We are a growers' cooperative that equips its members' greenhouses by yearly tender. Pickers now push full crates out of the rows by hand, and we want a battery-driven flat cart that runs on the rails already laid between the crops.

1. Quantity: 400 carts a year.
2. Track: two steel tubes of 25 mm diameter at 400 mm centres, true within 1 mm. Nothing else on the track stands above the tubes' undersides.
3. Load: 1,000 kg spread over the deck, as one row of three stacks of 600 x 400 mm crates. The deck lies no more than 350 mm above the rails.
4. Drive: 5 km/h, 48 V and 500 W, to suit our chargers and spares. Laden, it climbs 1.5 % continuously and 5 % on short ramps.
5. Braking: laden, it stops from full speed within 1.5 m on level track, dry or wet. It holds on a 5 % slope without power.
6. Size: no longer than 2.6 m. It passes a gap of 700 mm centred on the track. Mass with batteries is at most 110 kg.
7. Control: from the cart and by hand-held radio. A lost signal or a broken stop wire stops the cart, and it cannot drive while charging.
8. Flat battery: one worker can push it laden on level track with 200 N, at a grip 800 to 1,000 mm above the rails.
9. Duty: 5 km laden on level track per charge; ten years, or about 400 km laden.
10. Surroundings: 5 to 40 °C, humid, with dripping water and fertiliser. Electrics are locked away from drips and from the public.
11. Service: wheels and batteries are changed on site with hand tools.
12. Price aim: 1,500 euros per cart, ex works.

The designer's answer:

**What the track and the load ask**

1. I allow 100 kg for the cart, so 1,100 kg rolls, weighing 10,790 N. At 1 % rolling drag, level running takes 108 N. A 1.5 % climb takes 270 N and a 5 % ramp 647 N.

2. The wheels stand 350 and 1,970 mm from the free end. The payload's centre is at 990, so the drive axle takes 9,810 x 640 / 1,620 = 3,880 N of it and the idlers 5,930 N. With the cart's share, an idler wheel carries about 3.2 kN.

**Where the batteries and controls go**

3. Three crates need 1,800 mm. I give the deck 1,980 x 500 and put a 320 mm box on one end, 2,300 in all. Batteries under the deck would save that length, but they would sit in the splash and be serviced kneeling. The controls need a housing above the deck anyway, and the 2.6 m limit leaves room for it.

**A frame that is stiff but light**

4. Two long rails of S355 box tube, 60 x 30 x 2, carry the deck. Spread load bends each with 738 N m; over a section modulus of about 5,100 mm³ that is 145 MPa, or 171 with the stacks closed up against the box, and the sag is about 6 mm. A tube 40 high would bear about 265 MPa and sag about 17 mm. Eight light crossmembers and a 50 mm square bearer over the idlers tie the rails together. The deck is 1.5 mm embossed sheet.

**Wheels that grip a wet tube**

5. Each wheel has a groove with two hollow flanks of radius 14. They touch the tube 40 degrees each side of its crown, and the wheel rolls on 208 mm. The wedge raises grip by 1 / cos 40° = 1.3. At 60 degrees grip would double, but the force that pries an idler's flanks apart would rise from 1.3 to 2.8 kN at every turn.

6. A wheel is two 4 mm S355 pressings welded back to back on a turned hub. One set of press tools forms both, so 400 carts take 3,200 pressings from it. That serves the price better than turning wheels from solid.

7. Each idler runs on two sealed 6204 bearings, 34 mm apart, with the rail between them. The fixed axle's 20 mm journal sees 3,200 x 38 / 785 = 155 MPa of bending, plus 80 MPa from the nut's 25 kN. The 13 mm thread relief sees 188 MPa. S355 yields at 345 MPa at this thickness and bears both, before side forces from the track.

**Pull, speed and pushing by hand**

8. The motor gives 1.6 N m at 3,000 rpm, and 4 N m at peak. Two spur stages, 83/18 and 86/17, make 23.3 to 1, which gives 5.0 km/h. At 90 % efficiency the axle gets 33.6 N m, or 323 N at the rails; at peak 84 N m, or 807 N. A single spur stage with 17 teeth would need a wheel of almost 400 teeth. A worm could do it in one stage, but it would waste power and resist pushing.

9. A differential splits the torque. On a solid axle, pressed wheels of slightly unequal diameter would scrub all along the track. The price is that one slimy rail limits the pull of both wheels.

10. Each half shaft is 42CrMo4. Its 12.3 mm neck carries most when the brake closes: 4 x 23.3 / 0.9 / 2 = 52 N m, or 142 MPa in shear. Outboard, a 6204 in the axle tube carries about 2.6 kN, well under its static rating of 6.6 kN.

11. The gear case is two sand-cast A356 halves, which suits 800 castings a year. One dowel locates them; the other sits in a slot, so scatter in the dowels' distance cannot stop the case closing. The case's flange passes 12 mm above the rails' crowns.

12. A spring-applied 4 N m brake sits on the motor's tail, where the gearing multiplies it to about 1,000 N at the rails. A hand lever frees it for pushing, and the lever's switch keeps the drive off. Left open, it would let a laden cart run off down a 5 % ramp with 540 - 108 = 432 N, so it must become a grip on the handrail that frees the brake only while squeezed.

**Hanging the drive axle**

13. Two folded 8 mm brackets join the axle to two crossmembers. They are of S355MC, a grade for cold bending, as their inside radius is only 10 mm. Each of their four legs takes 1,080 N. At the seat's edge that gives 1,080 x 62 / 587 = 114 MPa. If the seat gave no support, the section through a nut's hole would see 1,080 x 79 / 452 = 189 MPa. In 6 mm plate it would see 336 MPa, and 379 with the stacks pushed up against the box, past the yield of 355. The welded feet relieve it, but braking adds to it.

**Energy, cables and safe stopping**

14. Four 12 V, 12 Ah sealed lead-acid blocks give 576 Wh. Lithium would be lighter, but the price aim decides for lead. The blocks form one pack with a tray, clamp bar, two handles, a 40 A fuse and a keyed plug.

15. Stop is a normally closed button in the coil circuit of a self-holding relay. Stop, a broken wire, the key, the freed brake or the charger's third pin drops the relay without the processor; the contactor opens and the brake closes. By radio the cart runs only while a key is held.

16. Motor and brake leads pass through one split gland in the floor, with their plugs on. No cable crosses a moving joint. The door seals on foam squeezed from 5 to 3 mm, and the batteries' gas leaves behind the lid's rear lip.

**Making**

- Frame and box members: sawn tube and angle, welded in a jig.
- Brackets, tray, door frame, remote's pocket: laser cut and folded. Idler legs and gussets: laser cut.
- Deck, walls, lid, door: punched and embossed on a turret press, which needs no dedicated tool for each sheet.
- Gears and layshaft: 16MnCr5, turned, hobbed, case-hardened, seats ground.
- Hubs, axles, spacers: turned; hub bores are finished after welding.
- Handrail: bent galvanised tube.
- Bought: motor with brake, bevel gears, bearings, seals, controller, contactor, switches, radio, batteries.

**Assembly and service**

1. Weld the frame, brackets, legs and idler axle, then the deck, the remote's pocket, the box and the handrail. Seal the seams and paint.
2. Build the differential and layshaft, close the case, and add seals, axle tubes and half shafts.
3. With the body upside down, fit the drive axle, motor, gland, aerial and wheels. Tighten the wheel nuts to 80 N m.
4. Turn it upright, fill the oil, and fit the controls and the loaded equipment plate.
5. Lift in the battery pack, screw it from below, plug it in, and hang the door.

A wheel comes off with one nut. The pack comes out through the door after two screws and a plug.

**Check against the brief**

- Quantity: met by the processes chosen.
- Track: not shown. The grooves have no side float. With the gauge 1 mm off, each wheel sits 0.5 mm aside and bears on one flank, some 75 degrees from the crown; unless the rails give, it pushes sideways with tan 75° = 3.7 times its load. The flanks need a larger radius, or one side's wheels some float, and the side force is to be worked out, both before release.
- 1,000 kg spread: to be tested. By calculation it holds with the stacks evenly spaced. Stacks pushed up against the box load the brackets 13 % more, so the 189 MPa at a nut's hole becomes 213. Braking adds to that; its share is to be worked out, and 142 MPa are left for it up to yield. The load test starts there. Gathered at mid-deck the load would put about 375 MPa into the rails alone, past yield; that is not allowed.
- Crates and deck height: met, 1,980 x 500, 286 mm above the rails.
- Speed, voltage, power: met, 5.0 km/h, 48 V, 500 W.
- Climbing: met by calculation, 2.0 % continuous and 6.5 % at peak. On slimy rails the 5 % ramp is missed: the drive axle grips with 0.13 x 4,390 = 570 N of the 647, so the buyer must be asked whether ramps can be kept clean.
- Stopping: missed on slimy rails. On clean ones, 1.1 m dry. Wet, at a friction of 0.15, 1.1 to 1.4 m by direction of travel and place of the stacks, plus the brake's delay, so the margin is thin; to be tested. With the stacks' centre 1.4 m above the rails it reaches 1.5 m; their height is to be asked. On slimy rails at 0.10 it takes about 1.9 m and misses, so rails must be kept clean. The idlers need spring-applied brakes too, which the grip on the handrail must free with the first: on four wheels, slime still grips with 0.13 x 10,790 = 1,400 N, and 1.5 m takes 720 N. Their size, wiring and cost, the squeeze that frees three brakes at once, and the effect on tall stacks are to be worked out. The grip, the idlers' brakes and the covers round motor and brakes are not in the model below yet, and all of them hold up its release.
- Holding: met on clean rails, 9 % from the brake alone. Not shown on slimy ones: with the stacks at the free end the drive axle grips with 0.13 x 3,840 = 500 N against the slope's 540, so it needs the idlers' brakes. Missed if the hand lever is left open, until the grip replaces it.
- Length: met, 2,310 mm over the hinges with the door shut.
- Gap: met with the remote hanging still, 308 mm from the track's middle. Swinging, it can reach further, so it should be carried in the hand. A cord of some 200 mm ties it to the key in its switch, so the cord's clasp pulls apart. For driving from the panel, the remote stands in a pocket on the frame's near long rail, within 300 mm of the track's middle.
- Mass: the pieces add up to about 96 kg, within the limit; to be weighed. The grip, the idlers' brakes and the covers come on top, and must fit in the 14 kg left.
- Control and stop: met by the circuit, to be tested. The lock while charging needs the third pin; whether the buyer's chargers have it, and suit lead batteries, is an open question.
- Pushing: grip met, 881 mm above the rails. The force is to be tested, because the motor's drag adds to the 108 N.
- Range: about 235 W from 60 % of 576 Wh gives some 7 km, to be tested. Over the hour that 5 km takes, those 345 Wh leave about 110 W for the idlers' new brakes.
- Life: to be tested. First the fatigue of half shafts and welded wheels over 400 km, some 610,000 turns, is to be worked out. The rims are not made for crossing kerbs laden.
- Surroundings: missed in part. Batteries and electronics are locked in the box, but motor and brake hang below the deck. Locked covers round both and round the idlers' new brakes must keep drips and hands off. Only 6 mm lie between the motor's brake and the far wheel, so the cover's fit there is to be checked; the motor's heat inside is to be tested. Sealing to be tested.
- Service: met as modelled. The idlers' new brakes must still let a wheel off with its one nut.
- Price: not costed; that must be done, with the new brakes, grip and covers, before release. Lead batteries, shared press tools, turret-punched sheet and stock tube serve it.

design.py (build123d, millimetres) builds the pieces and their assembly, and ends with product, the parts list, where each made piece names the folder of its shop programs. Its other words: bodies: what moves as one, the first standing still; joins: how the copies of a body hold; joints: a tree, each at 0 in the pose drawn; stops: copies that meet at the end of a range; couples: gears, screws, belts and cables; rolls: how it runs on the floor; cables: drawn only; order: each copy with the way it comes from, and how far; show: about six seconds of the product at work; along: threaded on before the wire is fixed; carries: the load of its use; yearly: how many are made in a year; spec: the ratings, loads, sizes and flows of such a product; drives: what moves each axis; tools: tool points with their payload; tolerances: datums, sizes and fits that matter, by piece. Part 1 of 4:

FILE: design.py
"""Greenhouse rail transport cart: 48 V, 500 W, 5 km/h, 1000 kg spread over the deck, for a track of 25 mm tube at 400 mm centres."""
from math import acos, atan2, cos, degrees, hypot, pi, radians, sin, tan

from build123d import *


UP = (Align.CENTER, Align.CENTER, Align.MIN)
DOWN = (Align.CENTER, Align.CENTER, Align.MAX)
SIDES = (-1, 1)  # near, far
CLEAR = {3: 3.4, 4: 4.5, 5: 5.5, 6: 6.6, 8: 9}  # clearance holes, ISO 273 medium
PITCH = {6: 1, 8: 1.25, 10: 1.5, 16: 2}

# ---------------------------------------------------------------- frame and deck
LENGTH, WIDTH, DECK_Z, DECK_T = 2300, 500, 300, 1.5
GAUGE = 400  # rail centres; the far wheels mirror the near ones
IDLER_X, DRIVE_X, AXLE_Z = 350, 1970, 115
RAIL_W, RAIL_H, RAIL_WALL, END_WALL, RAIL_R = 30, 60, 2, 1.5, 3.5  # width, and the walls of the long rails and end members
CROSS_W, CROSS_H, CROSS_WALL, CROSS_R = 20, 40, 1.2, 2
BEARER_W, BEARER_WALL, BEARER_R = 50, 2, 4  # the square crossmember over the idlers
CROSS_L, CROSS_PITCH = WIDTH - 2 * RAIL_W, 250
FRAME_TOP = DECK_Z - DECK_T
CROSS_Z, BEARER_Z = FRAME_TOP - CROSS_H, FRAME_TOP - BEARER_W  # their undersides
BRACKET_SPAN = 120  # from the drive axle to the crossmember on each side
CROSS_X = [IDLER_X / 2, *range(IDLER_X + CROSS_PITCH, DRIVE_X, CROSS_PITCH), DRIVE_X + BRACKET_SPAN]
TREAD_L, TREAD_W, TREAD_H = 23, 2.5, 1  # flat top of a tread bar; the bars are embossed, not rolled, and keep clear of edges and fittings
TREAD_PITCH, TREAD_ANGLE, TREAD_EDGE = (25, 21), 40, 14  # columns and rows; the bars of every other column lean the other way
PLATE_T, BRACKET_T, BRACKET_R = 5, 8, 10  # legs and gussets; brackets and their inside bend radius
BRACKET_W, BRACKET_Y, BRACKET_FLOOR, BRACKET_FOOT = 55, 121, 66, 36
SEAT_L, SEAT_W, SEAT_T, SEAT_BOLT, SEAT_HOLE = 116, 50, 8, 41, 12  # coarse holes let the axle be set square
WELD_NUT = {6: (11, 5, 8), 10: (17, 8, 12.5)}  # DIN 929: across flats, height, pilot
LEG_Y, LEG_TOP, LEG_FOOT, LEG_DROP, LEG_EAR, LEG_EYE = 147, 55, 22, 24, 36, 26.3
IDLER_AXLE_D, IDLER_SHOULDER_Z = 26, 162  # welded in both legs, on their inner sides; each wheel nut clamps its bearings against a shoulder
GUSSET_W, GUSSET_H, GUSSET_TOE = 90, 110, 12

# ---------------------------------------------------------------- box and handrail
BOX_L, BOX_H, WALL_T, WALL_R = 320, 332, 1.2, 1
BOX_X, BOX_TOP = LENGTH - BOX_L, DECK_Z + BOX_H
WALL_H = BOX_H - WALL_T
ANGLE, ANGLE_T = 20, 2  # frame of the box
FOAM_W, FOAM_T, FOAM_GAP = 6, 5, 3  # the locked door squeezes its seal by 30 to 40 %
INNER_X, OUTER_X, INNER_Y = BOX_X + WALL_T, LENGTH - WALL_T - FOAM_GAP, WIDTH / 2 - WALL_T  # outer faces of that frame
SIDE_L, POST_H = BOX_L - 2, WALL_H - ANGLE
OPENING = 2 * (INNER_Y - ANGLE)  # between the posts
LID_OVER, LID_LIP, LID_NOTCH = 3, 11, 3  # the lid's lips stand over the three walls, and flush with the door
DOOR_GAP = 3  # above and below the door; the lower slot drains the box and lets air in
VENT_D, VENT_PITCH, VENT_COUNT, VENT_DROP = 6, 28, 12, 6  # the batteries' gas leaves through the rear beam, behind the lid's lip
DOOR_H = BOX_H - LID_LIP - 2 * DOOR_GAP
HINGE_L, HINGE_D, HINGE_PIN, HINGE_MIDDLE, HINGE_TOE, HINGE_Y = 40, 10, 5, 16, 7, 200
HINGE_Z = BOX_TOP - LID_LIP - DOOR_GAP / 2
DOOR_RIM, DOOR_BAND, DOOR_TONGUE, DOOR_PLAY, DOOR_NOTCH = 20, 16, (100, 56), 4, 3  # a folded frame inside the door passes between the posts; its tongue backs the lock
LOCK_Z, LOCK_D, LOCK_FLAT, LOCK_L, LOCK_CAM = 342, 16, 13.5, 25, 30
LOCK_GRIP = 2 * WALL_T
KEEPER_L, KEEPER_T, KEEPER_R, KEEPER_FOOT, KEEPER_LAND, KEEPER_RAMP, KEEPER_ANGLE = 60, 2, 2, 18, 17, 10, 15  # the cam runs down the ramp, and draws the door in by 2.5
HAND_D, HAND_WALL, HAND_R, HAND_Z = 26.9, 1.5, 100, 895
HAND_X, HAND_Y, HAND_BACK, HAND_POST_Y = 2001, 230, 2275, 50
HAND_H = HAND_Z - BOX_TOP
COPE_LAND = 4  # the ears of a notched post end this far below the rail's axis
MAGNET_D, MAGNET_T, MAGNET_Y, MAGNET_Z = 15, 2, 100, 343  # holds the open door to the handrail
DOOR_OPEN = round(180 + degrees((LENGTH + HINGE_D - HAND_BACK - HAND_D / 2 - MAGNET_T) / (HAND_Z - HINGE_Z)), 1)

# ---------------------------------------------------------------- controls in the near wall: (x, z)
PANEL_AT, PANEL_L, PANEL_H, PANEL_R, PANEL_T = (2118, 534), 204, 106, 10, 1
BUTTON_AT = [(x, z) for z in (564, 536) for x in (2046, 2084)]  # forward, reverse, speed, stop
BUTTON_D, BUTTON_HEAD, BUTTON_CAP, BUTTON_TRAVEL, BUTTON_DEPTH = 19, 22, 14.5, 2.5, 30
METER_AT, METER_BEZEL, METER_WINDOW, METER_CUT, METER_DEPTH, METER_BARB = (2138, 559), (56, 32), (40, 19), (52, 28), 20, 0.7
KEY_AT, KEY_BEZEL, KEY_BARREL, KEY_FLAT, KEY_DEPTH = (2199, 558), 40, 28, 26, 42
KEY_EYE, KEY_TIP, KEY_RING_R, SPARE_KEY_ANGLE = 33, -7, 9, 238
SOCKET_AT, SOCKET_CUT, SOCKET_SCREWS, SOCKET_T, SOCKET_DEPTH = (2256, 371), (28, 22), 49, 3, 20
FLAP_L, FLAP_H, FLAP_T, FLAP_NECK, FLAP_EYE, FLAP_PIN = 34, 26, 2.5, 20, 4, 1.6  # over the socket's mouth, hinged at its top
FLAP_AXIS = (0, FLAP_H / 2, SOCKET_T + FLAP_EYE / 2 + 0.2)
PANEL_GRIP = PANEL_T + WALL_T
METER_GRIP = PANEL_GRIP + 0.5  # the meter's barbs close behind wall and face with their paint and adhesive
REMOTE_L, REMOTE_W, REMOTE_T, REMOTE_AT, REMOTE_TURN = 145, 44, 26, (2187, 328), -48
REMOTE_SEAM_Y, REMOTE_COVER_Z, REMOTE_SEAM = -1, -72, 0.5  # the joint of its two shells, the edge of its cell's cover, and their groove
CORD_D, CLASP_D, CLASP_L, CLASP_RISE, STRING_D, STRING_R = 3, 6, 18, 32, 1, 1.6  # the remote's cord ends in a clasp, whose loop of string goes through the eye
POCKET_L, POCKET_H, POCKET_D, POCKET_NOTCH, POCKET_X = 50, 52, 32, 3, 2110  # holds the remote on the near long rail, below the panel
HOLE_PLAY = 0.4  # of punched cut-outs; paint takes 0.1 of it

# ---------------------------------------------------------------- inside the box
BATTERY_L, BATTERY_W, BATTERY_H, BATTERY_X, BATTERY_PITCH = 151, 99, 98, 2160, 100
BATTERY_Y = [(k - 1.5) * BATTERY_PITCH for k in range(4)]
POLE_X, POLE_Y, POLE_D, POLE_H = 60, 30, 12, 3
TRAY_L, TRAY_W, TRAY_H, TRAY_NOTCH = 157, 440, 16, 6
BAR_L, BAR_W, BAR_WALL, BAR_R, PAD_L, PAD_T, PAD_SQUEEZE = 432, 20, 1.5, 3, 390, 15, 5
BATTERY_TOP = DECK_Z + WALL_T + BATTERY_H
BAR_Z = BATTERY_TOP + PAD_T - PAD_SQUEEZE
PILLAR_Y, PILLAR_D, PILLAR_WALL, PILLAR_PILOT, PILLAR_THREAD = 206, 10, 2.5, 1, 18  # the pillars stand through the tray, and find the holes in the floor
PILLAR_L, BAR_EYE = BAR_Z + BAR_W - BAR_WALL - DECK_Z + PILLAR_PILOT, PILLAR_D + 0.5  # they pass the bar's lower wall, and its upper wall is screwed down on them
BRACE_FOOT, BRACE_TOP, BRACE_H = 150, 16, 80  # a plate behind each pillar takes a sideways pull on the handles down to the tray
HANDLE_Y, HANDLE_SPAN, HANDLE_CLEAR, HANDLE_R = 133, 110, 40, 20  # two bows of the pillars' tube, each with 100 x 40 free for a hand
PACK_FUSE_Y, PACK_FUSE, PACK_FUSE_HOLES = -22, (22, 52, 20), (0, 62)  # fuse and plug sit on the bar, between the handles
PACK_LIFT = 32  # over the lock's keeper
PACK_PLUG_Y, PACK_PLUG, PACK_PLUG_HOLES, PACK_PLUG_PITCH, PACK_PLUG_DEPTH = 42, (48, 37, 16), (0, 19), 16, 15  # sizes of an SB50 housing
GLAND_AT, GLAND_D, GLAND_HOLE, GLAND_H, GLAND_THREAD, GLAND_WIRES = (2028, 60), 25, 25.2, 30, 9, 9.6  # M25 in its catalogue hole; its five leads lie on this circle
STUB_AT, STUB_D, STUB_L, STUD_D, STUD_L = (2254, -60), 8, 173, 12, 9  # a quarter-wave aerial that hangs well below the frame; its plug passes the M12 nut
WIRE_D, CHARGE_D, COAX_D = 2.5, 6, 2  # single wire of 1 mm2, the charging socket's cable, the aerial's lead
WIRE_CLIP_AT, WIRE_CLIP_T = [(x, -234) for x in (2165, 2085)], 1.5
RAIL_GAUGE = 12  # of the weld nuts in the plate rails
EQUIP_W, EQUIP_H, EQUIP_T, EQUIP_Z, EQUIP_SCREW = 400, 220, 1.2, 492, (185, 98)
EQUIP_X = INNER_X + ANGLE
CONTROLLER_AT, CONTROLLER, CONTROLLER_HOLES = (60, 14), (80, 116, 40), (60, 130)
BREAKER_AT, BREAKER_HOLES = (150, 10), (0, 62)
CONTACTOR_AT, CONTACTOR, CONTACTOR_HOLES, CONTACTOR_POLES = (-22, -50), (36, 50, 34), (0, 62), 18
BLOCK_AT, BLOCK_HOLES, BLOCK_PITCH, BLOCK_POLES = (-100, -50), (68, 0), 16, 3
FUSE_AT, FUSE_HOLES = (-165, -45), (0, 48)
BOARD_AT, BOARD_L, BOARD_W, BOARD_T, BOARD_HOLES, STANDOFF_L = (-75, 45), 120, 80, 1.6, (110, 70), 8
BOARD_PLUGS = {"charger": (-41, -32), "supply": (-23, -32), "meter": (-7, -32), "run": (7, -32), "brake": (24, -32), "controller": (41, -32), "buttons": (-53, 8), "aerial": (53, 20)}
CLINCH_D, SOCKET_NUT_D, STANDOFF_D = 5.4, 6.4, 4.2

# ---------------------------------------------------------------- wheels; z runs outward from the cart's middle
WHEEL_D, WEB_D, DISH_T, DISH_R = 230, 180, 4, 12  # thickness and inside radius of the knee
TRACK_D, FLANK_R, CONTACT_ANGLE, LIP_ANGLE = 25, 14, 40, 15  # two hollow flanks bear on the 25 mm rail tube, this far each side of its crown; it rolls on 208
RING_BORE = 164  # the groove's inner flank is a dish without its middle
WEB_HOLE, WEB_HOLE_CIRCLE, DRIVE_TURN, IDLER_TURN = 35, 120, 60, 35
WHEEL_Y, HUB_SEAT, HUB_COLLAR, DISH_BORE = GAUGE / 2, 56, 61, 56.2
WHEEL_BEARING, DIFF_BEARING, LAY_BEARING = (20, 47, 14), (25, 47, 12), (15, 35, 11)  # 6204, 6005, 6202; a ring that turns under load sits tight (k5, N7) against a shoulder
CLIP_T, CLIP_GROOVE, CLIP_SLOT = 1.75, 49.5, 1.85  # DIN 472 for a 47 bore
SPACER_D, SPACER_L, DISTANCE_L = 26, 8, 20  # the distance tube stands between an idler's bearings
STACK_Z = 160  # the clamped stack of a drive wheel begins here
HUB_Z = STACK_Z + WHEEL_BEARING[2] + SPACER_L
NUT_Z, THREAD_Z, SHAFT_END = 212, 208, 235
IDLER_BEARING_Z = [IDLER_SHOULDER_Z + k * (WHEEL_BEARING[2] + DISTANCE_L) for k in (0, 1)]  # the rail runs between the two
IDLER_GROOVE_Z = IDLER_BEARING_Z[1] + WHEEL_BEARING[2]
IDLER_NUT_Z, IDLER_THREAD_Z, IDLER_SHAFT_END = IDLER_GROOVE_Z + SPACER_L, 214, 241
SHOULDER_D = 41  # what the outer ring of a 6204 asks of its housing
WHEEL_KEY, WHEEL_KEY_Z = (6, 20, 3.5, 2.8), 195  # DIN 6885: width, length, depth in the shaft and in the hub

# Turned outlines: (diameter, z), and a third number where that corner is chamfered
DRIVE_THREAD, IDLER_THREAD = [[(13, z), (13, z + 4), (16, z + 4, 1.5), (16, end, 1.5)] for z, end in ((THREAD_Z, SHAFT_END), (IDLER_THREAD_Z, IDLER_SHAFT_END))]
IDLER_END = [(IDLER_AXLE_D, IDLER_SHOULDER_Z, 0.2), (19.98, IDLER_SHOULDER_Z), (19.98, IDLER_THREAD_Z, 0.8), *IDLER_THREAD]
COLLAR = [(HUB_COLLAR, WHEEL_Y - 5, 0.5), (HUB_COLLAR, WHEEL_Y), (HUB_SEAT, WHEEL_Y)]
IDLER_HUB_Z, IDLER_BORE = (IDLER_BEARING_Z[0] - 3, IDLER_GROOVE_Z + 6), 46.98  # grips the outer rings
IDLER_HUB_OUT = [(HUB_SEAT, IDLER_HUB_Z[0], 1), (HUB_SEAT, COLLAR[0][1]), *COLLAR, (HUB_SEAT, IDLER_HUB_Z[1], 1)]
IDLER_HUB_IN = [(SHOULDER_D, IDLER_HUB_Z[0], 0.5), (SHOULDER_D, IDLER_BEARING_Z[0]), (IDLER_BORE, IDLER_BEARING_Z[0]), (IDLER_BORE, IDLER_HUB_Z[1], 0.8)]
DRIVE_HUB_OUT = [(38, HUB_Z, 1), (38, COLLAR[0][1]), *COLLAR, (HUB_SEAT, WHEEL_Y + 9, 1), (38, WHEEL_Y + 9), (38, NUT_Z, 1)]
DRIVE_HUB_IN = [(WHEEL_BEARING[0], HUB_Z, 0.5), (WHEEL_BEARING[0], NUT_Z, 0.5)]  # H7, reamed after welding
SPACER_OUT, SPACER_IN, DISTANCE_OUT, DISTANCE_IN = [[(diameter, 0, 0.3), (diameter, length, 0.3)] for length in (SPACER_L, DISTANCE_L) for diameter in (SPACER_D, 20.2)]

# ---------------------------------------------------------------- differential axle; z runs along it from the middle, x to the motor
AXLE_TILT = 10
FIRST_MODULE, MOTOR_TEETH, FIRST_TEETH = 1, 18, 83
FINAL_MODULE, LAY_TEETH, FINAL_TEETH, BACKLASH = 1.5, 17, 86, 0.1
BEVEL_MODULE, SIDE_TEETH, PLANET_TEETH, BEVEL_FACE = 2.5, 16, 10, 8
SPLINE_MODULE, SPLINE_TEETH, SPLINE_Z = 0.8, 18, (10, 25)
LAY_X = FINAL_MODULE * (LAY_TEETH + FINAL_TEETH) / 2
MOTOR_X = LAY_X + FIRST_MODULE * (MOTOR_TEETH + FIRST_TEETH) / 2
RATIO = FIRST_TEETH / MOTOR_TEETH * FINAL_TEETH / LAY_TEETH
MOTOR_RATED, MOTOR_PEAK, MOTOR_RPM, EFFICIENCY = 1.6, 4, 3000, 0.9
MOTOR_D, MOTOR_L, MOTOR_SPIGOT, MOTOR_STACK, MOTOR_HEADS = 106, 81, 50, (19, 59), 9
MOTOR_EARS, EAR_R, EAR_T = 120, 8, 8  # two-bolt flange; its screws stay outside the oil room
MOTOR_OUTLET, MOTOR_OUTLET_Z = -115, 12
# On the motor's tail sits a spring-applied brake of 4 N m: 1000 N at the rails, which stops the laden cart in 1 m and holds it on a 9 % fall; the grooves pass it on at a friction of 0.18
BRAKE_D, BRAKE_L, BRAKE_FLANGE, BRAKE_DISC, BRAKE_PLATE, BRAKE_GAP, BRAKE_HUB, BRAKE_SHAFT = 87, 38, 2, (62, 6), (81, 5), 0.2, (24, 18), (11, 9)
BRAKE_OUTLET, BRAKE_OUTLET_Z = -90, 24
LEVER_L, LEVER_W, LEVER_T, LEVER_EYE, LEVER_TURN = 80, 12, 2, 32, 45  # frees the brake, to push the cart by hand
O_RING_D, O_RING_AT, O_RING_GROOVE = 2, 4, (3, 1.5)  # the halves meet metal to metal; an O-ring lies this far outside the oil room, squeezed by a quarter
CASE_FLANGE_Z, CASE_ROOM_Z, CASE_FACE_Z, END_FLOAT = 11, 29, 54, 0.15
CASE_R, CASE_WALL, CASE_FLANGE, CASE_BOLT, DRAFT = (70, 42), 5, 19, 12.5, 2
PAD_R, PAD_RIB, PAD_SLOT, BOSS_R = (50, 25, 41), 40, 90, 9.5
PLUG_AT, PLUG_R, PLUG_RING = (LAY_X + 14, 27), 11, 1  # oil filled to the lower plug covers 14 of the first wheel and 17 of the differential cup
DRAIN_R, DRAIN_ANGLE = 63.5, -90 - AXLE_TILT  # the lowest place of the oil room
SEAL_D, SEAL_OD, SEAL_W, SEAL_Z, SEAL_LIP = 17, 30, 7, 44, 24
PILOT_D, PILOT_Z, SPOT_D, SPOT_Z = 52, SEAL_Z + SEAL_W, 11, 9
RELIEF, RELIEF_DEPTH = 6, 1.2  # under a bearing the bore narrows by this, to clear the inner ring
DOWEL_D, DOWEL_L, DOWEL_GRIP = 6, 12, 0.02  # the near half grips the dowels
DOWEL_SLOT = (DOWEL_D + 1, DOWEL_D + 0.04)  # in the motor half the dowel by the axle locates; the other only clocks, in a slot along the line between them
FLANGE_D, FLANGE_CIRCLE, FLANGE_T, TAP_DEPTH = 102, 80, 7, 15  # the flange is faced after welding
TAP_DRILL = {3: 2.5, 6: 5, 8: 6.8}
TUBE_D, TUBE_BORE, TUBE_END = 54, SHOULDER_D, 180
TUBE_OUT = [(PILOT_D - 0.1, PILOT_Z + 0.3, 0.5), (PILOT_D - 0.1, CASE_FACE_Z + FLANGE_T), (TUBE_D, CASE_FACE_Z + FLANGE_T), (TUBE_D, TUBE_END, 0.5)]
TUBE_IN = [(TUBE_BORE, PILOT_Z + 0.3), (TUBE_BORE, STACK_Z), (47, STACK_Z), (47, TUBE_END, 0.8)]
SPLINE_D, SPLINE_NECK = SPLINE_MODULE * (SPLINE_TEETH + 2), 12.3
SHAFT_SEATS, SEAT_STEP_Z = (20.01, 19.97), STACK_Z + WHEEL_BEARING[2] + 1  # tight in the bearing, and free in the hub
HALF_SHAFT_OUT = [(SPLINE_D, SPLINE_Z[0], 0.8), (SPLINE_D, SPLINE_Z[1]), (SPLINE_NECK, SPLINE_Z[1] + 2), (SPLINE_NECK, 35), (SEAL_D, 41), (SEAL_D, 58), (20, 64),
                  (20, STACK_Z - 10), (SPACER_D, STACK_Z - 7), (SPACER_D, STACK_Z, 0.2), (SHAFT_SEATS[0], STACK_Z), (SHAFT_SEATS[0], SEAT_STEP_Z),
                  (SHAFT_SEATS[1], SEAT_STEP_Z + 1), (SHAFT_SEATS[1], THREAD_Z, 0.8), *DRIVE_THREAD]
CUP_BORE, CUP_D, CUP_FLANGE, CUP_Z, CUP_FLANGE_T, CUP_CIRCLE, CARRIER_Z = 52, 64, 92, 17, 9, 78, 27
CROSS_PIN_D, LOCK_PIN_D, LOCK_PIN_L, LOCK_PIN_X, SIDE_HUB, SIDE_HUB_Z = 10, 3, 24, 29, 25, 25
PLANET_WASHER, SIDE_WASHER, WASHER_T = 16, 35, 1  # hardened thrust washers behind all four bevel gears
PLANET_SEAT_W, PLANET_SEAT_R, PLANET_SEAT_Z = 26, 4.5, 10  # two flats, milled in the cup's bore
WINDOW_D, WINDOW_Z = 16, 3  # two windows dip in the oil at every turn
JOURNAL = [(31, CARRIER_Z), (31, CASE_ROOM_Z, 0.3), (25.01, CASE_ROOM_Z), (25.01, CASE_ROOM_Z + DIFF_BEARING[2], 0.8)]
SIDE_SEAT = [(SIDE_HUB, CUP_Z, 0.5), (SIDE_HUB, SIDE_HUB_Z), (18, SIDE_HUB_Z), (18, CASE_ROOM_Z + DIFF_BEARING[2], 0.5)]
FINAL_Z, FINAL_D = 9, FINAL_MODULE * (FINAL_TEETH + 2)
FINAL_OUT = [(FINAL_D, FINAL_Z, 0.5), (FINAL_D, CARRIER_Z, 0.5), *JOURNAL]
FINAL_IN = [(CUP_FLANGE, FINAL_Z, 0.8), (CUP_FLANGE, CUP_Z), *SIDE_SEAT]
FINAL_SINK = 6  # counterbores of the carrier screws
CUP_OUT = [(CUP_FLANGE - 0.08, -CUP_Z, 0.8), (CUP_FLANGE - 0.08, CUP_FLANGE_T - CUP_Z, 0.5), (CUP_D, CUP_FLANGE_T - CUP_Z), (CUP_D, CARRIER_Z, 5), *JOURNAL]
CUP_IN = [(CUP_BORE, -CUP_Z, 0.8), (CUP_BORE, CUP_Z), *SIDE_SEAT]
CROSS_PIN_OUT = [(CROSS_PIN_D - 0.03, -CUP_D / 2 + 0.3, 0.5), (CROSS_PIN_D - 0.03, CUP_D / 2 - 0.3, 0.5)]
LAY_END, LAY_PINION_Z, LAY_D = CASE_ROOM_Z + LAY_BEARING[2], (-28, -8), FINAL_MODULE * (LAY_TEETH + 2)
FIRST_Z, FIRST_D, FIRST_BORE, SHIM_T = (4, 16), FIRST_MODULE * (FIRST_TEETH + 2), 17, 1
LAY_KEY, LAY_KEY_Z, LAY_STEP_Z = (5, 16, 3, 2.3), 16, 26.5
LAY_OUT = [(15.01, -LAY_END, 0.8), (15.01, -CASE_ROOM_Z), (20, -CASE_ROOM_Z), (20, LAY_PINION_Z[0]), (LAY_D, LAY_PINION_Z[0], 0.5), (LAY_D, LAY_PINION_Z[1], 0.5),
           (21, LAY_PINION_Z[1]), (21, FIRST_Z[0], 0.3), (FIRST_BORE - 0.02, FIRST_Z[0]), (FIRST_BORE - 0.02, LAY_STEP_Z), (15.01, LAY_STEP_Z + 1), (15.01, LAY_END, 0.8)]
FIRST_OUT = [(FIRST_D, FIRST_Z[0], 0.5), (FIRST_D, FIRST_Z[1], 0.5), (30, FIRST_Z[1]), (30, CASE_ROOM_Z - SHIM_T, 0.5)]
FIRST_IN = [(FIRST_BORE, FIRST_Z[0], 0.5), (FIRST_BORE, CASE_ROOM_Z - SHIM_T, 0.3)]


# ================================================================ patterns and sketches
def polar(radius, angle, centre=(0, 0)):
    return centre[0] + radius * cos(radians(angle)), centre[1] + radius * sin(radians(angle))


def circle_of(diameter, count, start=0, centre=(0, 0)):
    return [polar(diameter / 2, start + 360 * k / count, centre) for k in range(count)]


def corners(centre, span):
    """Two or four holes, span apart, about a centre."""
    return sorted({(centre[0] + i * span[0] / 2, centre[1] + j * span[1] / 2) for i in SIDES for j in SIDES})


def chamfered(points, inside=False):
    """A turned outline with its chamfers worked in, as (diameter, z)."""
    face = 100 if inside else -100
    path = [(points[0][0] + face, points[0][1]), *points, (points[-1][0] + face, points[-1][1])]
    out = []
    for before, here, after in zip(path, path[1:], path[2:]):
        for other in (before, after) if len(here) > 2 else (None,):
            share = here[2] / hypot((other[0] - here[0]) / 2, other[1] - here[1]) if other else 0
            point = tuple(round(a + share * (b - a), 3) for a, b in zip(here[:2], other or here))
            out += [point] * (point not in out[-1:])
    return out


def section(points):
    """A half section through the z axis from (diameter, z) corners."""
    with BuildSketch(Plane.XZ, mode=Mode.PRIVATE) as half:
        with BuildLine():
            Polyline(*[(d / 2, z) for d, z in points], close=True)
        make_face()
    return half.sketch


def ring(bore, outside, z0, z1):
    return section([(bore, z0), (outside, z0), (outside, z1), (bore, z1)])


def turned(outside, inside=None):
    bore = chamfered(inside, True) if inside else [(0, outside[0][1]), (0, outside[-1][1])]
    return section(chamfered(outside) + bore[::-1])


def folded(points, thickness, radius, plane=Plane.XZ):
    """The section of a bent strip from the corners of its middle line."""
    with BuildSketch(plane, mode=Mode.PRIVATE) as strip:
        with BuildLine():
            FilletPolyline(*points, radius=radius + thickness / 2)
        trace(line_width=thickness)
    return strip.sketch


def pan_lines(length, width, rim):
    """The middle lines, along and across, of a sheet whose four edges are folded to that height."""
    return [[(side * (size - WALL_T) / 2, z) for side, z in ((-1, rim), (-1, WALL_T / 2), (1, WALL_T / 2), (1, rim))] for size in (length, width)]


def flank(module, teeth, thin, tip=1.0, root=1.25, pressure=20):
    """One side of an involute tooth, root to tip, as (radius, degrees from the tooth's middle)."""
    pitch = module * teeth / 2
    base, low, high = pitch * cos(radians(pressure)), pitch - root * module, pitch + tip * module
    involute = lambda r: tan(acos(min(base / r, 1))) - acos(min(base / r, 1))
    start = max(base, low)
    radii = [low] * (low < base) + [start + (high - start) * k for k in (0, 0.15, 0.4, 0.7, 1)]
    return [(r, degrees((pi * module / 2 - thin) / (2 * pitch) + involute(pitch) - involute(r))) for r in radii]


def toothed(side, teeth, z, turn=0):
    """The outline of a gear with that flank; one tooth points along x."""
    rising, falling = [[Vector(*polar(r, turn + way * a), z) for r, a in side] for way in SIDES]
    tooth = [Edge.make_spline(rising[-5:]), Edge.make_line(rising[-1], falling[-1]), Edge.make_spline(falling[-5:]), Edge.make_line(falling[0], rising[0].rotate(Axis.Z, 360 / teeth))]
    tooth += [Edge.make_line(*points[:2]) for points in (rising, falling) if len(side) > 5]
    return Face(Wire([edge.rotate(Axis.Z, 360 * k / teeth) for k in range(teeth) for edge in tooth]))


def tooth_gaps(module, teeth, span, thin=BACKLASH):
    """What the hob takes away between two heights."""
    with BuildPart(mode=Mode.PRIVATE) as gaps:
        with Locations((0, 0, span[0])):
            Cylinder(module * (teeth + 6) / 2, span[1] - span[0], align=UP)
        extrude(toothed(flank(module, teeth, thin, tip=1.1), teeth, span[0]), span[1] - span[0], dir=(0, 0, 1), mode=Mode.SUBTRACT)
    return gaps.part


def tread(x0, x1, y0, y1, smooth=()):
    """Tread bars (x, y, angle), centred on a field; smooth lists the (x, y, length, width) that stay flat."""
    columns, rows = [int((size - 2 * TREAD_EDGE) // pitch) + 1 for size, pitch in zip((x1 - x0, y1 - y0), TREAD_PITCH)]
    bars = [((x0 + x1 + (2 * i + 1 - columns) * TREAD_PITCH[0]) / 2, (y0 + y1 + (2 * j + 1 - rows) * TREAD_PITCH[1]) / 2, TREAD_ANGLE if i % 2 else -TREAD_ANGLE)
            for i in range(columns) for j in range(rows) if (i + j) % 2 == 0]
    reach = TREAD_L / 2 + 1
    return [b for b in bars if all(abs(b[0] - x) > length / 2 + reach or abs(b[1] - y) > width / 2 + reach for x, y, length, width in smooth)]


def embossed(plate, bars, thickness):
    """The plate with its tread bars raised: the same bar stands on the upper face and is sunk in the lower one."""
    with BuildPart(mode=Mode.PRIVATE) as bar:
        with BuildSketch():
            SlotOverall(TREAD_L + 2 * TREAD_H, TREAD_W + 2 * TREAD_H)
        extrude(amount=TREAD_H, taper=45)
    foot, *skin = bar.faces().sort_by(Axis.Z)
    seams = [x + TREAD_PITCH[0] / 2 for x in sorted({b[0] for b in bars})[:-1][5::6]]  # fields of six columns
    faces = []
    for face in plate.faces():
        z = face.center().Z
        if face.area < 0.5 * max(f.area for f in plate.faces()) or min(abs(z), abs(z - thickness)) > 0.01:
            faces.append(face)
            continue
        for x0, x1 in zip([-LENGTH, *seams], [*seams, 2 * LENGTH]):
            field = (face & Pos((x0 + x1) / 2, 0, z) * Face.make_rect(x1 - x0, LENGTH)).faces()[0]
            places = [Location((x, y, z), angle) for x, y, angle in bars if x0 < x < x1]
            faces += [Face(field.outer_wire(), [*field.inner_wires(), *(p * foot.outer_wire() for p in places)]), *(p * f for p in places for f in skin)]
    return Solid(Shell(faces))


# ================================================================ frame
def box_tube(length, width, height, wall, radius):
    with BuildPart(mode=Mode.PRIVATE) as tube:
        with BuildSketch(Plane.YZ):
            RectangleRounded(width, height, radius)
            RectangleRounded(width - 2 * wall, height - 2 * wall, radius - wall, mode=Mode.SUBTRACT)
        extrude(amount=length / 2, both=True)
    return tube.part


def angle_bar(length):
    with BuildPart(mode=Mode.PRIVATE) as bar:
        with BuildSketch(Plane.YZ):
            Rectangle(ANGLE, ANGLE_T, align=Align.MIN)
            Rectangle(ANGLE_T, ANGLE, align=Align.MIN)
        extrude(amount=length / 2, both=True)
    return bar.part


def mitred(stock, length):
    """Both ends cut at 45 degrees; length is measured at y = 0."""
    with BuildPart() as member:
        add(stock)
        for side in SIDES:
            split(bisect_by=Plane(origin=(side * length / 2, 0, 0), z_dir=(side, 1, 0)), keep=Keep.BOTTOM)
    return member.part


def make_long_rail():
    return mitred(box_tube(LENGTH, RAIL_W, RAIL_H, RAIL_WALL, RAIL_R), LENGTH - RAIL_W)


def make_end_member():
    return mitred(box_tube(WIDTH, RAIL_W, RAIL_H, END_WALL, RAIL_R), WIDTH - RAIL_W)


def make_crossmember():
    return box_tube(CROSS_L, CROSS_W, CROSS_H, CROSS_WALL, CROSS_R)


def make_idler_bearer():
    return box_tube(CROSS_L, BEARER_W, BEARER_W, BEARER_WALL, BEARER_R)


DECK_TREAD = tread(0, BOX_X, -WIDTH / 2, WIDTH / 2)  # the floor of the box stays smooth
DECK_HOLES = [(*GLAND_AT, GLAND_HOLE), (*STUB_AT, STUD_D + HOLE_PLAY), *[(BATTERY_X, side * PILLAR_Y, PILLAR_D + 0.6) for side in SIDES]]


def make_deck_plate():
    with BuildPart() as deck:
        with BuildSketch():
            Rectangle(LENGTH, WIDTH, align=(Align.MIN, Align.CENTER))
            for x, y, diameter in DECK_HOLES:
                with Locations((x, y)):
                    Circle(diameter / 2, mode=Mode.SUBTRACT)
        extrude(amount=DECK_T)
    return embossed(deck.part, DECK_TREAD, DECK_T)


BRACKET_Z = AXLE_Z + TUBE_D / 2 + SEAT_T
BRACKET_HALF = [(BRACKET_FLOOR, BRACKET_T / 2), *[(BRACKET_SPAN + side * BRACKET_FOOT / 2, CROSS_Z - BRACKET_Z - BRACKET_T / 2) for side in SIDES]]
BRACKET_LINE = [(-x, z) for x, z in BRACKET_HALF[::-1]] + BRACKET_HALF


def make_drive_bracket():
    with BuildPart() as bracket:
        extrude(folded(BRACKET_LINE, BRACKET_T, BRACKET_R), BRACKET_W / 2, both=True)
        with GridLocations(2 * SEAT_BOLT, 0, 2, 1):
            Hole((WELD_NUT[10][2] + 0.1) / 2)
    return bracket.part


LEG_H, LEG_NOTCH, LEG_ROUND = BEARER_Z - AXLE_Z, BEARER_W + 0.4, 8
LEG_HALF = [(LEG_FOOT, -LEG_DROP), (LEG_TOP, LEG_H), (LEG_TOP - 18, LEG_H + LEG_EAR), (LEG_NOTCH / 2, LEG_H + LEG_EAR), (LEG_NOTCH / 2, LEG_H)]
LEG_OUTLINE = LEG_HALF + [(-x, y) for x, y in LEG_HALF[::-1]]


def make_idler_leg():
    """Its eye takes the axle, and its ears straddle the bearer."""
    with BuildPart() as leg:
        with BuildSketch() as flat:
            Polygon(*LEG_OUTLINE, align=None)
            fillet([v for v in flat.vertices() if abs(v.X) > LEG_NOTCH], LEG_ROUND)
            Circle(LEG_EYE / 2, mode=Mode.SUBTRACT)
        extrude(amount=PLATE_T)
    return leg.part


GUSSET_OUTLINE = [(0, 0), (0, -GUSSET_H), (GUSSET_TOE, -GUSSET_H), (GUSSET_W, -GUSSET_TOE), (GUSSET_W, 0)]


def make_idler_gusset():
    with BuildPart() as gusset:
        with BuildSketch():
            Polygon(*GUSSET_OUTLINE, align=None)
        extrude(amount=PLATE_T)
    return gusset.part


POCKET_LINES = pan_lines(POCKET_L, POCKET_H, POCKET_D)


def make_remote_pocket():
    """Folded at three edges and open at the top; the long rail is its back, and its notched corners drain it."""
    with BuildPart() as pocket:
        extrude(folded(POCKET_LINES[0], WALL_T, WALL_R), POCKET_H / 2 - POCKET_NOTCH, both=True)
        extrude(folded(POCKET_LINES[1][1:], WALL_T, WALL_R, Plane.YZ), POCKET_L / 2 - POCKET_NOTCH, both=True)
    return pocket.part


# ================================================================ box
def make_box_post():
    return angle_bar(POST_H)


VENTS = [(k - (VENT_COUNT - 1) / 2) * VENT_PITCH for k in range(VENT_COUNT)]


def make_cross_beam():
    """In the front beam the wall covers the vents."""
    with BuildPart() as beam:
        add(mitred(angle_bar(2 * INNER_Y), 2 * INNER_Y))
        with Locations(*[Pos(x, 0, VENT_DROP) * Rot(90, 0, 0) for x in VENTS]):
            Hole(VENT_D / 2)
    return beam.part


def make_side_beam():
    return mitred(angle_bar(OUTER_X - INNER_X), OUTER_X - INNER_X)


KEEPER_LINE = [(-KEEPER_FOOT, KEEPER_T / 2), (0, KEEPER_T / 2), (0, KEEPER_LAND), polar(KEEPER_RAMP, 90 - KEEPER_ANGLE, (0, KEEPER_LAND))]


def make_lock_keeper():
    """A foot, a land that the locked cam bears on, and a ramp that leans toward the door."""
    with BuildPart() as keeper:
        extrude(folded(KEEPER_LINE, KEEPER_T, KEEPER_R), KEEPER_L / 2, both=True)
    return keeper.part


def make_plate_rail():
    with BuildPart() as rail:
        add(angle_bar(OPENING))
        with Locations(*corners((0, RAIL_GAUGE), (2 * EQUIP_SCREW[0], 0))):
            Hole((WELD_NUT[6][2] + 0.1) / 2)
    return rail.part


def on_wall(at):
    """A place on the near side, in the panel wall's own coordinates."""
    return at[0] - BOX_X, at[1] - DECK_Z


def control_holes(origin, barb=0):
    """The cut-outs of the panel, which the wall and the panel face share; the face lets the meter's barbs pass."""
    with BuildSketch(mode=Mode.PRIVATE) as holes:
        with Locations((-origin[0], -origin[1])):
            with Locations(*BUTTON_AT):
                Circle((BUTTON_D + HOLE_PLAY) / 2)
            with Locations(METER_AT):
                Rectangle(METER_CUT[0] + 2 * barb + HOLE_PLAY, METER_CUT[1] + HOLE_PLAY)
            with Locations(KEY_AT):
                add(flatted(KEY_BARREL + HOLE_PLAY, KEY_FLAT + HOLE_PLAY))
    return holes.sketch


def flatted(diameter, flats):
    """A round with two flats that face x."""
    with BuildSketch(mode=Mode.PRIVATE) as shape:
        Circle(diameter / 2)
        Rectangle(flats, diameter, mode=Mode.INTERSECT)
    return shape.sketch


PANEL_WALL_TREAD = tread(0, SIDE_L, 0, WALL_H, [(*on_wall(PANEL_AT), PANEL_L, PANEL_H), (*on_wall(SOCKET_AT), SOCKET_SCREWS + 14, SOCKET_CUT[1] + 10)])
SIDE_WALL_TREAD = tread(0, SIDE_L, 0, WALL_H)
FRONT_WALL_TREAD = tread(0, 2 * INNER_Y, 0, WALL_H)
DOOR_LOCK = (WIDTH / 2, LOCK_Z - DECK_Z - DOOR_GAP)
DOOR_TREAD = tread(0, WIDTH, 0, DOOR_H, [(*DOOR_LOCK, 22, 22), (WIDTH / 2 + MAGNET_Y, MAGNET_Z - DECK_Z - DOOR_GAP, MAGNET_D, MAGNET_D)])
LID_L, LID_W = BOX_L + LID_OVER, WIDTH + 2 * LID_OVER
LID_X, LID_LINES = LENGTH - LID_L / 2, pan_lines(LID_L, LID_W, WALL_T - LID_LIP)
LID_FEET = [(x - LID_X, side * y) for x, y in ((HAND_X, HAND_Y), (HAND_BACK, HAND_POST_Y)) for side in SIDES]
LID_TREAD = tread(12 - LID_L / 2, LID_L / 2 - 12, 6 - WIDTH / 2, WIDTH / 2 - 6, [(*foot, HAND_D, HAND_D) for foot in LID_FEET])


def make_panel_wall():
    with BuildPart() as wall:
        with BuildSketch():
            Rectangle(SIDE_L, WALL_H, align=Align.MIN)
            add(control_holes((BOX_X, DECK_Z)), mode=Mode.SUBTRACT)
            with Locations(on_wall(SOCKET_AT)):
                Rectangle(SOCKET_CUT[0] + HOLE_PLAY, SOCKET_CUT[1] + HOLE_PLAY, mode=Mode.SUBTRACT)
                with GridLocations(SOCKET_SCREWS, 0, 2, 1):
                    Circle(SOCKET_NUT_D / 2, mode=Mode.SUBTRACT)
        extrude(amount=WALL_T)
    return embossed(wall.part, PANEL_WALL_TREAD, WALL_T)


def plain_wall(length, bars):
    with BuildPart() as wall:
        Box(length, WALL_H, WALL_T, align=Align.MIN)
    return embossed(wall.part, bars, WALL_T)


def make_far_wall():
    return plain_wall(SIDE_L, SIDE_WALL_TREAD)


def make_front_wall():
    return plain_wall(2 * INNER_Y, FRONT_WALL_TREAD)


def make_door():
    with BuildPart() as door:
        with BuildSketch():
            Rectangle(WIDTH, DOOR_H, align=Align.MIN)
            with Locations(DOOR_LOCK):
                add(flatted(LOCK_D + HOLE_PLAY, LOCK_FLAT + HOLE_PLAY), mode=Mode.SUBTRACT)
        extrude(amount=WALL_T)
    return embossed(door.part, DOOR_TREAD, WALL_T)


DOOR_FRAME_W, DOOR_FRAME_H, DOOR_FRAME_Z = OPENING - 2 * DOOR_PLAY, POST_H - 2 * DOOR_PLAY, DECK_Z + POST_H / 2
DOOR_FRAME_LINES = pan_lines(DOOR_FRAME_W, DOOR_FRAME_H, DOOR_RIM)


def door_frame_holes():
    with BuildSketch(mode=Mode.PRIVATE) as holes:
        Rectangle(DOOR_FRAME_W - 2 * DOOR_BAND, DOOR_FRAME_H - 2 * DOOR_BAND)
        with Locations((0, -DOOR_FRAME_H / 2)):
            Rectangle(*DOOR_TONGUE, align=(Align.CENTER, Align.MIN), mode=Mode.SUBTRACT)
        fillet(holes.vertices(), DOOR_BAND / 2)
        with Locations((0, LOCK_Z - DOOR_FRAME_Z)):
            add(flatted(LOCK_D + HOLE_PLAY, LOCK_FLAT + HOLE_PLAY))
    return holes.sketch


def make_door_frame():
    """Its four rims carry the pull of the hinges and the cam along the seal."""
    with BuildPart() as frame:
        extrude(folded(DOOR_FRAME_LINES[0], WALL_T, WALL_R), DOOR_FRAME_H / 2 - DOOR_NOTCH, both=True)
        extrude(folded(DOOR_FRAME_LINES[1], WALL_T, WALL_R, Plane.YZ), DOOR_FRAME_W / 2 - DOOR_NOTCH, both=True)
        extrude(door_frame_holes(), WALL_T, dir=(0, 0, 1), mode=Mode.SUBTRACT)
    return frame.part


def make_lid():
    with BuildPart() as lid:
        extrude(folded(LID_LINES[0], WALL_T, WALL_R), LID_W / 2 - LID_NOTCH, both=True)
        extrude(folded(LID_LINES[1], WALL_T, WALL_R, Plane.YZ), LID_L / 2 - LID_NOTCH, both=True)
    return embossed(lid.part, LID_TREAD, WALL_T)


def make_panel_face():
    with BuildPart() as face:
        with BuildSketch():
            RectangleRounded(PANEL_L, PANEL_H, PANEL_R)
            add(control_holes(PANEL_AT, METER_BARB), mode=Mode.SUBTRACT)
        extrude(amount=PANEL_T)
    return face.part


def make_handrail():
    reach = HAND_BACK - HAND_X
    half = [(0, HAND_Y, 0), (0, HAND_Y, HAND_H), (reach, HAND_Y, HAND_H)]
    with BuildPart() as rail:
        with BuildLine() as path:
            Polyline(*[(x, -y, z) for x, y, z in half], *half[::-1])
        bent = Wire(rounded_path(path.wire(), HAND_R))
        with BuildSketch(Plane(origin=(0, -HAND_Y, 0))):
            Circle(HAND_D / 2)
            Circle(HAND_D / 2 - HAND_WALL, mode=Mode.SUBTRACT)
        sweep(path=bent)
    return rail.part


def rounded_path(wire, radius):
    """The edges of a path of square corners, each bent to the radius."""
    points = [wire @ 0, *(edge @ 1 for edge in wire.order_edges())]
    edges, start = [], points[0]
    for before, here, after in zip(points, points[1:], points[2:]):
        back, on = (before - here).normalized(), (after - here).normalized()
        edges += [Edge.make_line(start, here + back * radius), Edge.make_tangent_arc(here + back * radius, -back, here + on * radius)]
        start = here + on * radius
    return [*edges, Edge.make_line(start, points[-1])]


def make_handrail_post():
    with BuildPart() as post:
        with BuildSketch(Plane.YZ):
            Circle(HAND_D / 2)
            Circle(HAND_D / 2 - HAND_WALL, mode=Mode.SUBTRACT)
        extrude(amount=HAND_H - COPE_LAND)
        with Locations((HAND_H, 0, 0)):
            Hole(HAND_D / 2)  # the notch for the rail
    return post.part


TRAY_LINES, PILLARS = pan_lines(TRAY_L, TRAY_W, TRAY_H), corners((0, 0), (0, 2 * PILLAR_Y))
TRAY_HOLE = PILLAR_D + 0.2


def make_battery_tray():
    with BuildPart() as tray:
        extrude(folded(TRAY_LINES[0], WALL_T, WALL_R), TRAY_W / 2 - TRAY_NOTCH, both=True)
        extrude(folded(TRAY_LINES[1], WALL_T, WALL_R, Plane.YZ), TRAY_L / 2 - TRAY_NOTCH, both=True)
        with Locations(*PILLARS):
            Hole(TRAY_HOLE / 2)
    return tray.part


def make_bar_pillar():
    """Tapped M6 at both ends: below for the screw through the floor, above for the bar, whose foam pad is squeezed by a third."""
    with BuildPart() as pillar:
        with BuildSketch(Plane.YZ):
            Circle(PILLAR_D / 2)
            Circle(PILLAR_D / 2 - PILLAR_WALL, mode=Mode.SUBTRACT)
        extrude(amount=PILLAR_L)
        with Locations(Rot(0, -90, 0), Pos(PILLAR_L, 0, 0) * Rot(0, 90, 0)):
            Hole(3, PILLAR_THREAD)
    return pillar.part


def make_pillar_brace():
    with BuildPart() as brace:
        with BuildSketch():
            Polygon((-BRACE_FOOT / 2, 0), (BRACE_FOOT / 2, 0), (BRACE_TOP / 2, BRACE_H), (-BRACE_TOP / 2, BRACE_H), align=None)
        extrude(amount=WALL_T)
    return brace.part


BAR_TAPS = [y for _, y in corners((0, PACK_FUSE_Y), PACK_FUSE_HOLES) + corners((0, PACK_PLUG_Y), PACK_PLUG_HOLES)]
HANDLE_FEET = [side * HANDLE_Y + end * HANDLE_SPAN / 2 for side in SIDES for end in SIDES]
HANDLE_H = BAR_W - BAR_WALL + HANDLE_CLEAR + PILLAR_D / 2


def make_battery_bar():
    """Clamps the batteries, and carries their fuse, their plug and the pack's two handles."""
    with BuildPart() as bar:
        add(box_tube(BAR_L, BAR_W, BAR_W, BAR_WALL, BAR_R))
        with GridLocations(2 * PILLAR_Y, 0, 2, 1):
            Hole(CLEAR[6] / 2)
            Cylinder(BAR_EYE / 2, BAR_W, align=DOWN, mode=Mode.SUBTRACT)
        with Locations(*[(x, 0, BAR_W / 2) for x in BAR_TAPS]):
            Hole(1.5, BAR_W / 2)
        with Locations(*[(x, 0, BAR_W / 2) for x in HANDLE_FEET]):
            Hole(BAR_EYE / 2, BAR_W / 2)
    return bar.part

def make_pack_handle():
    """Its legs pass the bar's upper wall, to which they are welded, and stand on the lower one."""
    with BuildPart() as handle:
        with BuildLine() as path:
            FilletPolyline(*[(0, side * HANDLE_SPAN / 2, z) for side, z in ((-1, 0), (-1, HANDLE_H), (1, HANDLE_H), (1, 0))], radius=HANDLE_R)
        with BuildSketch(Plane(origin=(0, -HANDLE_SPAN / 2, 0))):
            Circle(PILLAR_D / 2)
            Circle(PILLAR_D / 2 - PILLAR_WALL, mode=Mode.SUBTRACT)
        sweep(path=path.wire())
    return handle.part


EQUIP_FIXINGS = corners((0, 0), (2 * EQUIP_SCREW[0], 2 * EQUIP_SCREW[1]))
EQUIP_NUTS = [*corners(CONTROLLER_AT, CONTROLLER_HOLES), *corners(BREAKER_AT, BREAKER_HOLES), *corners(CONTACTOR_AT, CONTACTOR_HOLES), *corners(BLOCK_AT, BLOCK_HOLES), *corners(FUSE_AT, FUSE_HOLES)]
EQUIP_STANDOFFS = corners(BOARD_AT, BOARD_HOLES)
EQUIP_HOLES = [(*at, d) for places, d in ((EQUIP_FIXINGS, CLEAR[6]), (EQUIP_NUTS, CLINCH_D), (EQUIP_STANDOFFS, STANDOFF_D)) for at in places]


def make_equipment_plate():
    with BuildPart() as plate:
        with BuildSketch():
            RectangleRounded(EQUIP_W, EQUIP_H, 5)
            for x, y, diameter in EQUIP_HOLES:
                with Locations((x, y)):
                    Circle(diameter / 2, mode=Mode.SUBTRACT)
        extrude(amount=EQUIP_T)
    return plate.part


def make_logic_board():
    with BuildPart() as board:
        with BuildSketch():
            Rectangle(BOARD_L, BOARD_W)
            with Locations(*corners((0, 0), BOARD_HOLES)):
                Circle(1.6, mode=Mode.SUBTRACT)
        extrude(amount=BOARD_T)
    return board.part


# ================================================================ wheels
KNEE_R = DISH_R + DISH_T  # on the rail's side
KNEE_ANGLE = degrees(acos((KNEE_R + (FLANK_R - TRACK_D / 2) * sin(radians(CONTACT_ANGLE))) / (KNEE_R + FLANK_R)))  # where the knee runs into the flank


def dish_line(depth, radius):
    """The dish's face from its middle out to a radius: web, knee, flank and lip. depth is 0 on the rail's side and the thickness on the other."""
    with BuildLine(mode=Mode.PRIVATE) as face:
        web = Line((0, depth), (WEB_D / 2, depth))
        knee = JernArc(web @ 1, web % 1, KNEE_R - depth, KNEE_ANGLE)
        flank_ = JernArc(knee @ 1, knee % 1, FLANK_R + depth, LIP_ANGLE - KNEE_ANGLE)
        PolarLine(flank_ @ 1, radius - (flank_ @ 1).X, LIP_ANGLE, length_mode=LengthMode.HORIZONTAL)
    return face.wire()


def pressed_dish(bore):
    with BuildPart(mode=Mode.PRIVATE) as dish:
        with BuildSketch(Plane.XZ):
            with BuildLine():
                sides = [dish_line(depth, WHEEL_D / 2) for depth in (0, DISH_T)]
                add(sides)
                for end in (0, 1):
                    Line(*[side @ end for side in sides])
            make_face()
        revolve(axis=Axis.Z)
        Hole(bore / 2)
    return dish.part


def make_wheel_dish():
    with BuildPart() as dish:
        add(pressed_dish(DISH_BORE))
        with PolarLocations(WEB_HOLE_CIRCLE / 2, 3):
            Hole(WEB_HOLE / 2)
    return dish.part


def make_wheel_ring():
    """Welded to the back of the dish, round its bore and round the root of the groove."""
    return pressed_dish(RING_BORE)


def clip_groove(z):
    return section([(d, z + rise) for d, rise in ((46, 0), (CLIP_GROOVE, 0), (CLIP_GROOVE, CLIP_SLOT), (46, CLIP_SLOT))])


TUBE_GROOVE_Z = STACK_Z + WHEEL_BEARING[2]


def make_idler_hub():
    with BuildPart() as hub:
        revolve(turned(IDLER_HUB_OUT, IDLER_HUB_IN), Axis.Z)
        revolve(clip_groove(IDLER_GROOVE_Z), Axis.Z, mode=Mode.SUBTRACT)
    return hub.part


def hub_keyway(key, bore):
    with BuildSketch(mode=Mode.PRIVATE) as way:
        Rectangle(bore / 2 + key[3], key[0], align=(Align.MIN, Align.CENTER))
    return way.sketch


def shaft_keyway(key, diameter, z):
    with BuildSketch(Plane(origin=(diameter / 2 - key[2], 0, z), x_dir=(0, 0, 1), z_dir=(1, 0, 0)), mode=Mode.PRIVATE) as way:
        SlotOverall(key[1], key[0])
    return way.sketch


def make_drive_hub():
    with BuildPart() as hub:
        revolve(turned(DRIVE_HUB_OUT, DRIVE_HUB_IN), Axis.Z)
        extrude(hub_keyway(WHEEL_KEY, WHEEL_BEARING[0]), NUT_Z, mode=Mode.SUBTRACT)
    return hub.part


def make_spacer():
    with BuildPart() as spacer:
        revolve(turned(SPACER_OUT, SPACER_IN), Axis.Z)
    return spacer.part


def make_distance_tube():
    with BuildPart() as tube:
        revolve(turned(DISTANCE_OUT, DISTANCE_IN), Axis.Z)
    return tube.part


IDLER_AXLE_OUT = [(p[0], -p[1], *p[2:]) for p in IDLER_END[::-1]] + IDLER_END


def make_idler_axle():
    with BuildPart() as axle:
        revolve(turned(IDLER_AXLE_OUT), Axis.Z)
    return axle.part


# ================================================================ differential axle
CASE_SLOPE = degrees(acos((CASE_R[0] - CASE_R[1]) / MOTOR_X))  # the way that the case's straight sides face
CASE_BOLTS = [polar(CASE_R[0] + CASE_BOLT, side * a) for a in (CASE_SLOPE + 8, 150) for side in SIDES] + [
    polar(CASE_R[1] + CASE_BOLT, side * 38, (MOTOR_X, 0)) for side in SIDES] + [
    polar(CASE_R[0] + 0.7 * (CASE_R[1] - CASE_R[0]) + CASE_BOLT, side * CASE_SLOPE, (0.7 * MOTOR_X, 0)) for side in SIDES]
CASE_DOWELS = [(-CASE_R[0] - CASE_BOLT, 0), (MOTOR_X + CASE_R[1] + CASE_BOLT, 0)]
FLANGE_BOLTS = circle_of(FLANGE_CIRCLE, 4)
MOTOR_BOLTS = corners((MOTOR_X, 0), (0, MOTOR_EARS))
CASE_PLUGS = [*corners((PLUG_AT[0], 0), (0, 2 * PLUG_AT[1])), polar(DRAIN_R, DRAIN_ANGLE)]  # level, breather, drain
# Bores (x, diameter, z of the floor), from the inside and from the outside; the axle seals go in from the outside.
CASE_BORES = [(x, size[1] - narrower, CASE_ROOM_Z + size[2] + deeper) for x, size in ((0, DIFF_BEARING), (LAY_X, LAY_BEARING)) for narrower, deeper in ((0, END_FLOAT), (RELIEF, RELIEF_DEPTH))]
CASE_BORES += [(0, SEAL_LIP, SEAL_Z + 1)]
OUTER_BORES = [(0, PILOT_D, PILOT_Z), (0, SEAL_OD, SEAL_Z)]
LEAD_IN = 0.8


def case_outline(grow, z):
    """The oil room's outline round the axle and the motor, grown by so much."""
    big, small = CASE_R[0] + grow, CASE_R[1] + grow
    with BuildSketch(Plane.XY.offset(z), mode=Mode.PRIVATE) as outline:
        with BuildLine():
            left = ThreePointArc(*[polar(big, a) for a in (CASE_SLOPE, 180, -CASE_SLOPE)])
            right = ThreePointArc(*[polar(small, a, (MOTOR_X, 0)) for a in (-CASE_SLOPE, 0, CASE_SLOPE)])
            Line(left @ 1, right @ 0)
            Line(right @ 1, left @ 0)
        make_face()
    return outline.sketch


def level(part, z):
    return [e for e in part.edges() if abs(e.bounding_box().min.Z - z) < 0.01 and e.bounding_box().size.Z < 0.01]


def case_body(motor_side, stock=0):
    """The outside of a half of the gear case as cast, with stock on its joint and on its pad."""
    bottom, floor, spread = -stock, CASE_ROOM_Z + CASE_WALL, stock * tan(radians(DRAFT))
    with BuildPart(mode=Mode.PRIVATE) as body:
        extrude(case_outline(CASE_WALL, 0), floor, dir=(0, 0, 1), taper=DRAFT)
        fillet(level(body, floor), 4.5)
        extrude(case_outline(CASE_FLANGE + spread, bottom), CASE_FLANGE_Z - bottom, dir=(0, 0, 1), taper=DRAFT)
        fillet(level(body, CASE_FLANGE_Z), 2)
        with BuildSketch(Plane.XY.offset(floor)):
            Circle(PAD_R[0] + 1)
            Rectangle(MOTOR_X if motor_side else LAY_X, PAD_RIB, align=(Align.MIN, Align.CENTER))
            with Locations((LAY_X, 0)):
                Circle(PAD_R[1]) if motor_side else SlotOverall(PAD_SLOT, 2 * PAD_R[1], rotation=90)
            if motor_side:
                with Locations((MOTOR_X, 0)):
                    Circle(PAD_R[2] - 3)
            else:
                SlotCenterPoint(polar(PAD_R[0], DRAIN_ANGLE), polar(DRAIN_R - 6, DRAIN_ANGLE), 16)  # a rib feeds the drain plug's boss
            offset(amount=4)
            offset(amount=-4)  # rounds the inside corners
        extrude(amount=CASE_FACE_Z + stock - floor, taper=DRAFT)
        fillet(body.faces().filter_by(Plane.XY).group_by(Axis.Z)[-2][0].inner_wires()[0].edges(), 2.5)
        if motor_side:
            with BuildSketch(Plane.XY.offset(bottom)), Locations((MOTOR_X, 0)):  # a bar across, whose ends take the motor's screws
                SlotCenterToCenter(MOTOR_EARS, 2 * (BOSS_R + spread), rotation=90)
            extrude(amount=CASE_FACE_Z + 2 * stock, taper=DRAFT)
            fillet([e for e in body.edges(Select.NEW) if e.bounding_box().size.Z > CASE_FLANGE_Z + stock], 2)
        else:
            with BuildSketch(Plane.XY.offset(bottom)), Locations(CASE_PLUGS[2]):  # the drain plug's boss
                Circle(PLUG_R + 1 + spread)
            extrude(amount=CASE_FACE_Z + 2 * stock, taper=DRAFT)
    return body.part


def case_room(stock=0):
    """The oil room, which a sand core makes."""
    with BuildPart(mode=Mode.PRIVATE) as room:
        extrude(case_outline(stock * tan(radians(DRAFT)), -stock), CASE_ROOM_Z + stock, dir=(0, 0, 1), taper=DRAFT)
        fillet(level(room, CASE_ROOM_Z), 3)
    return room.part
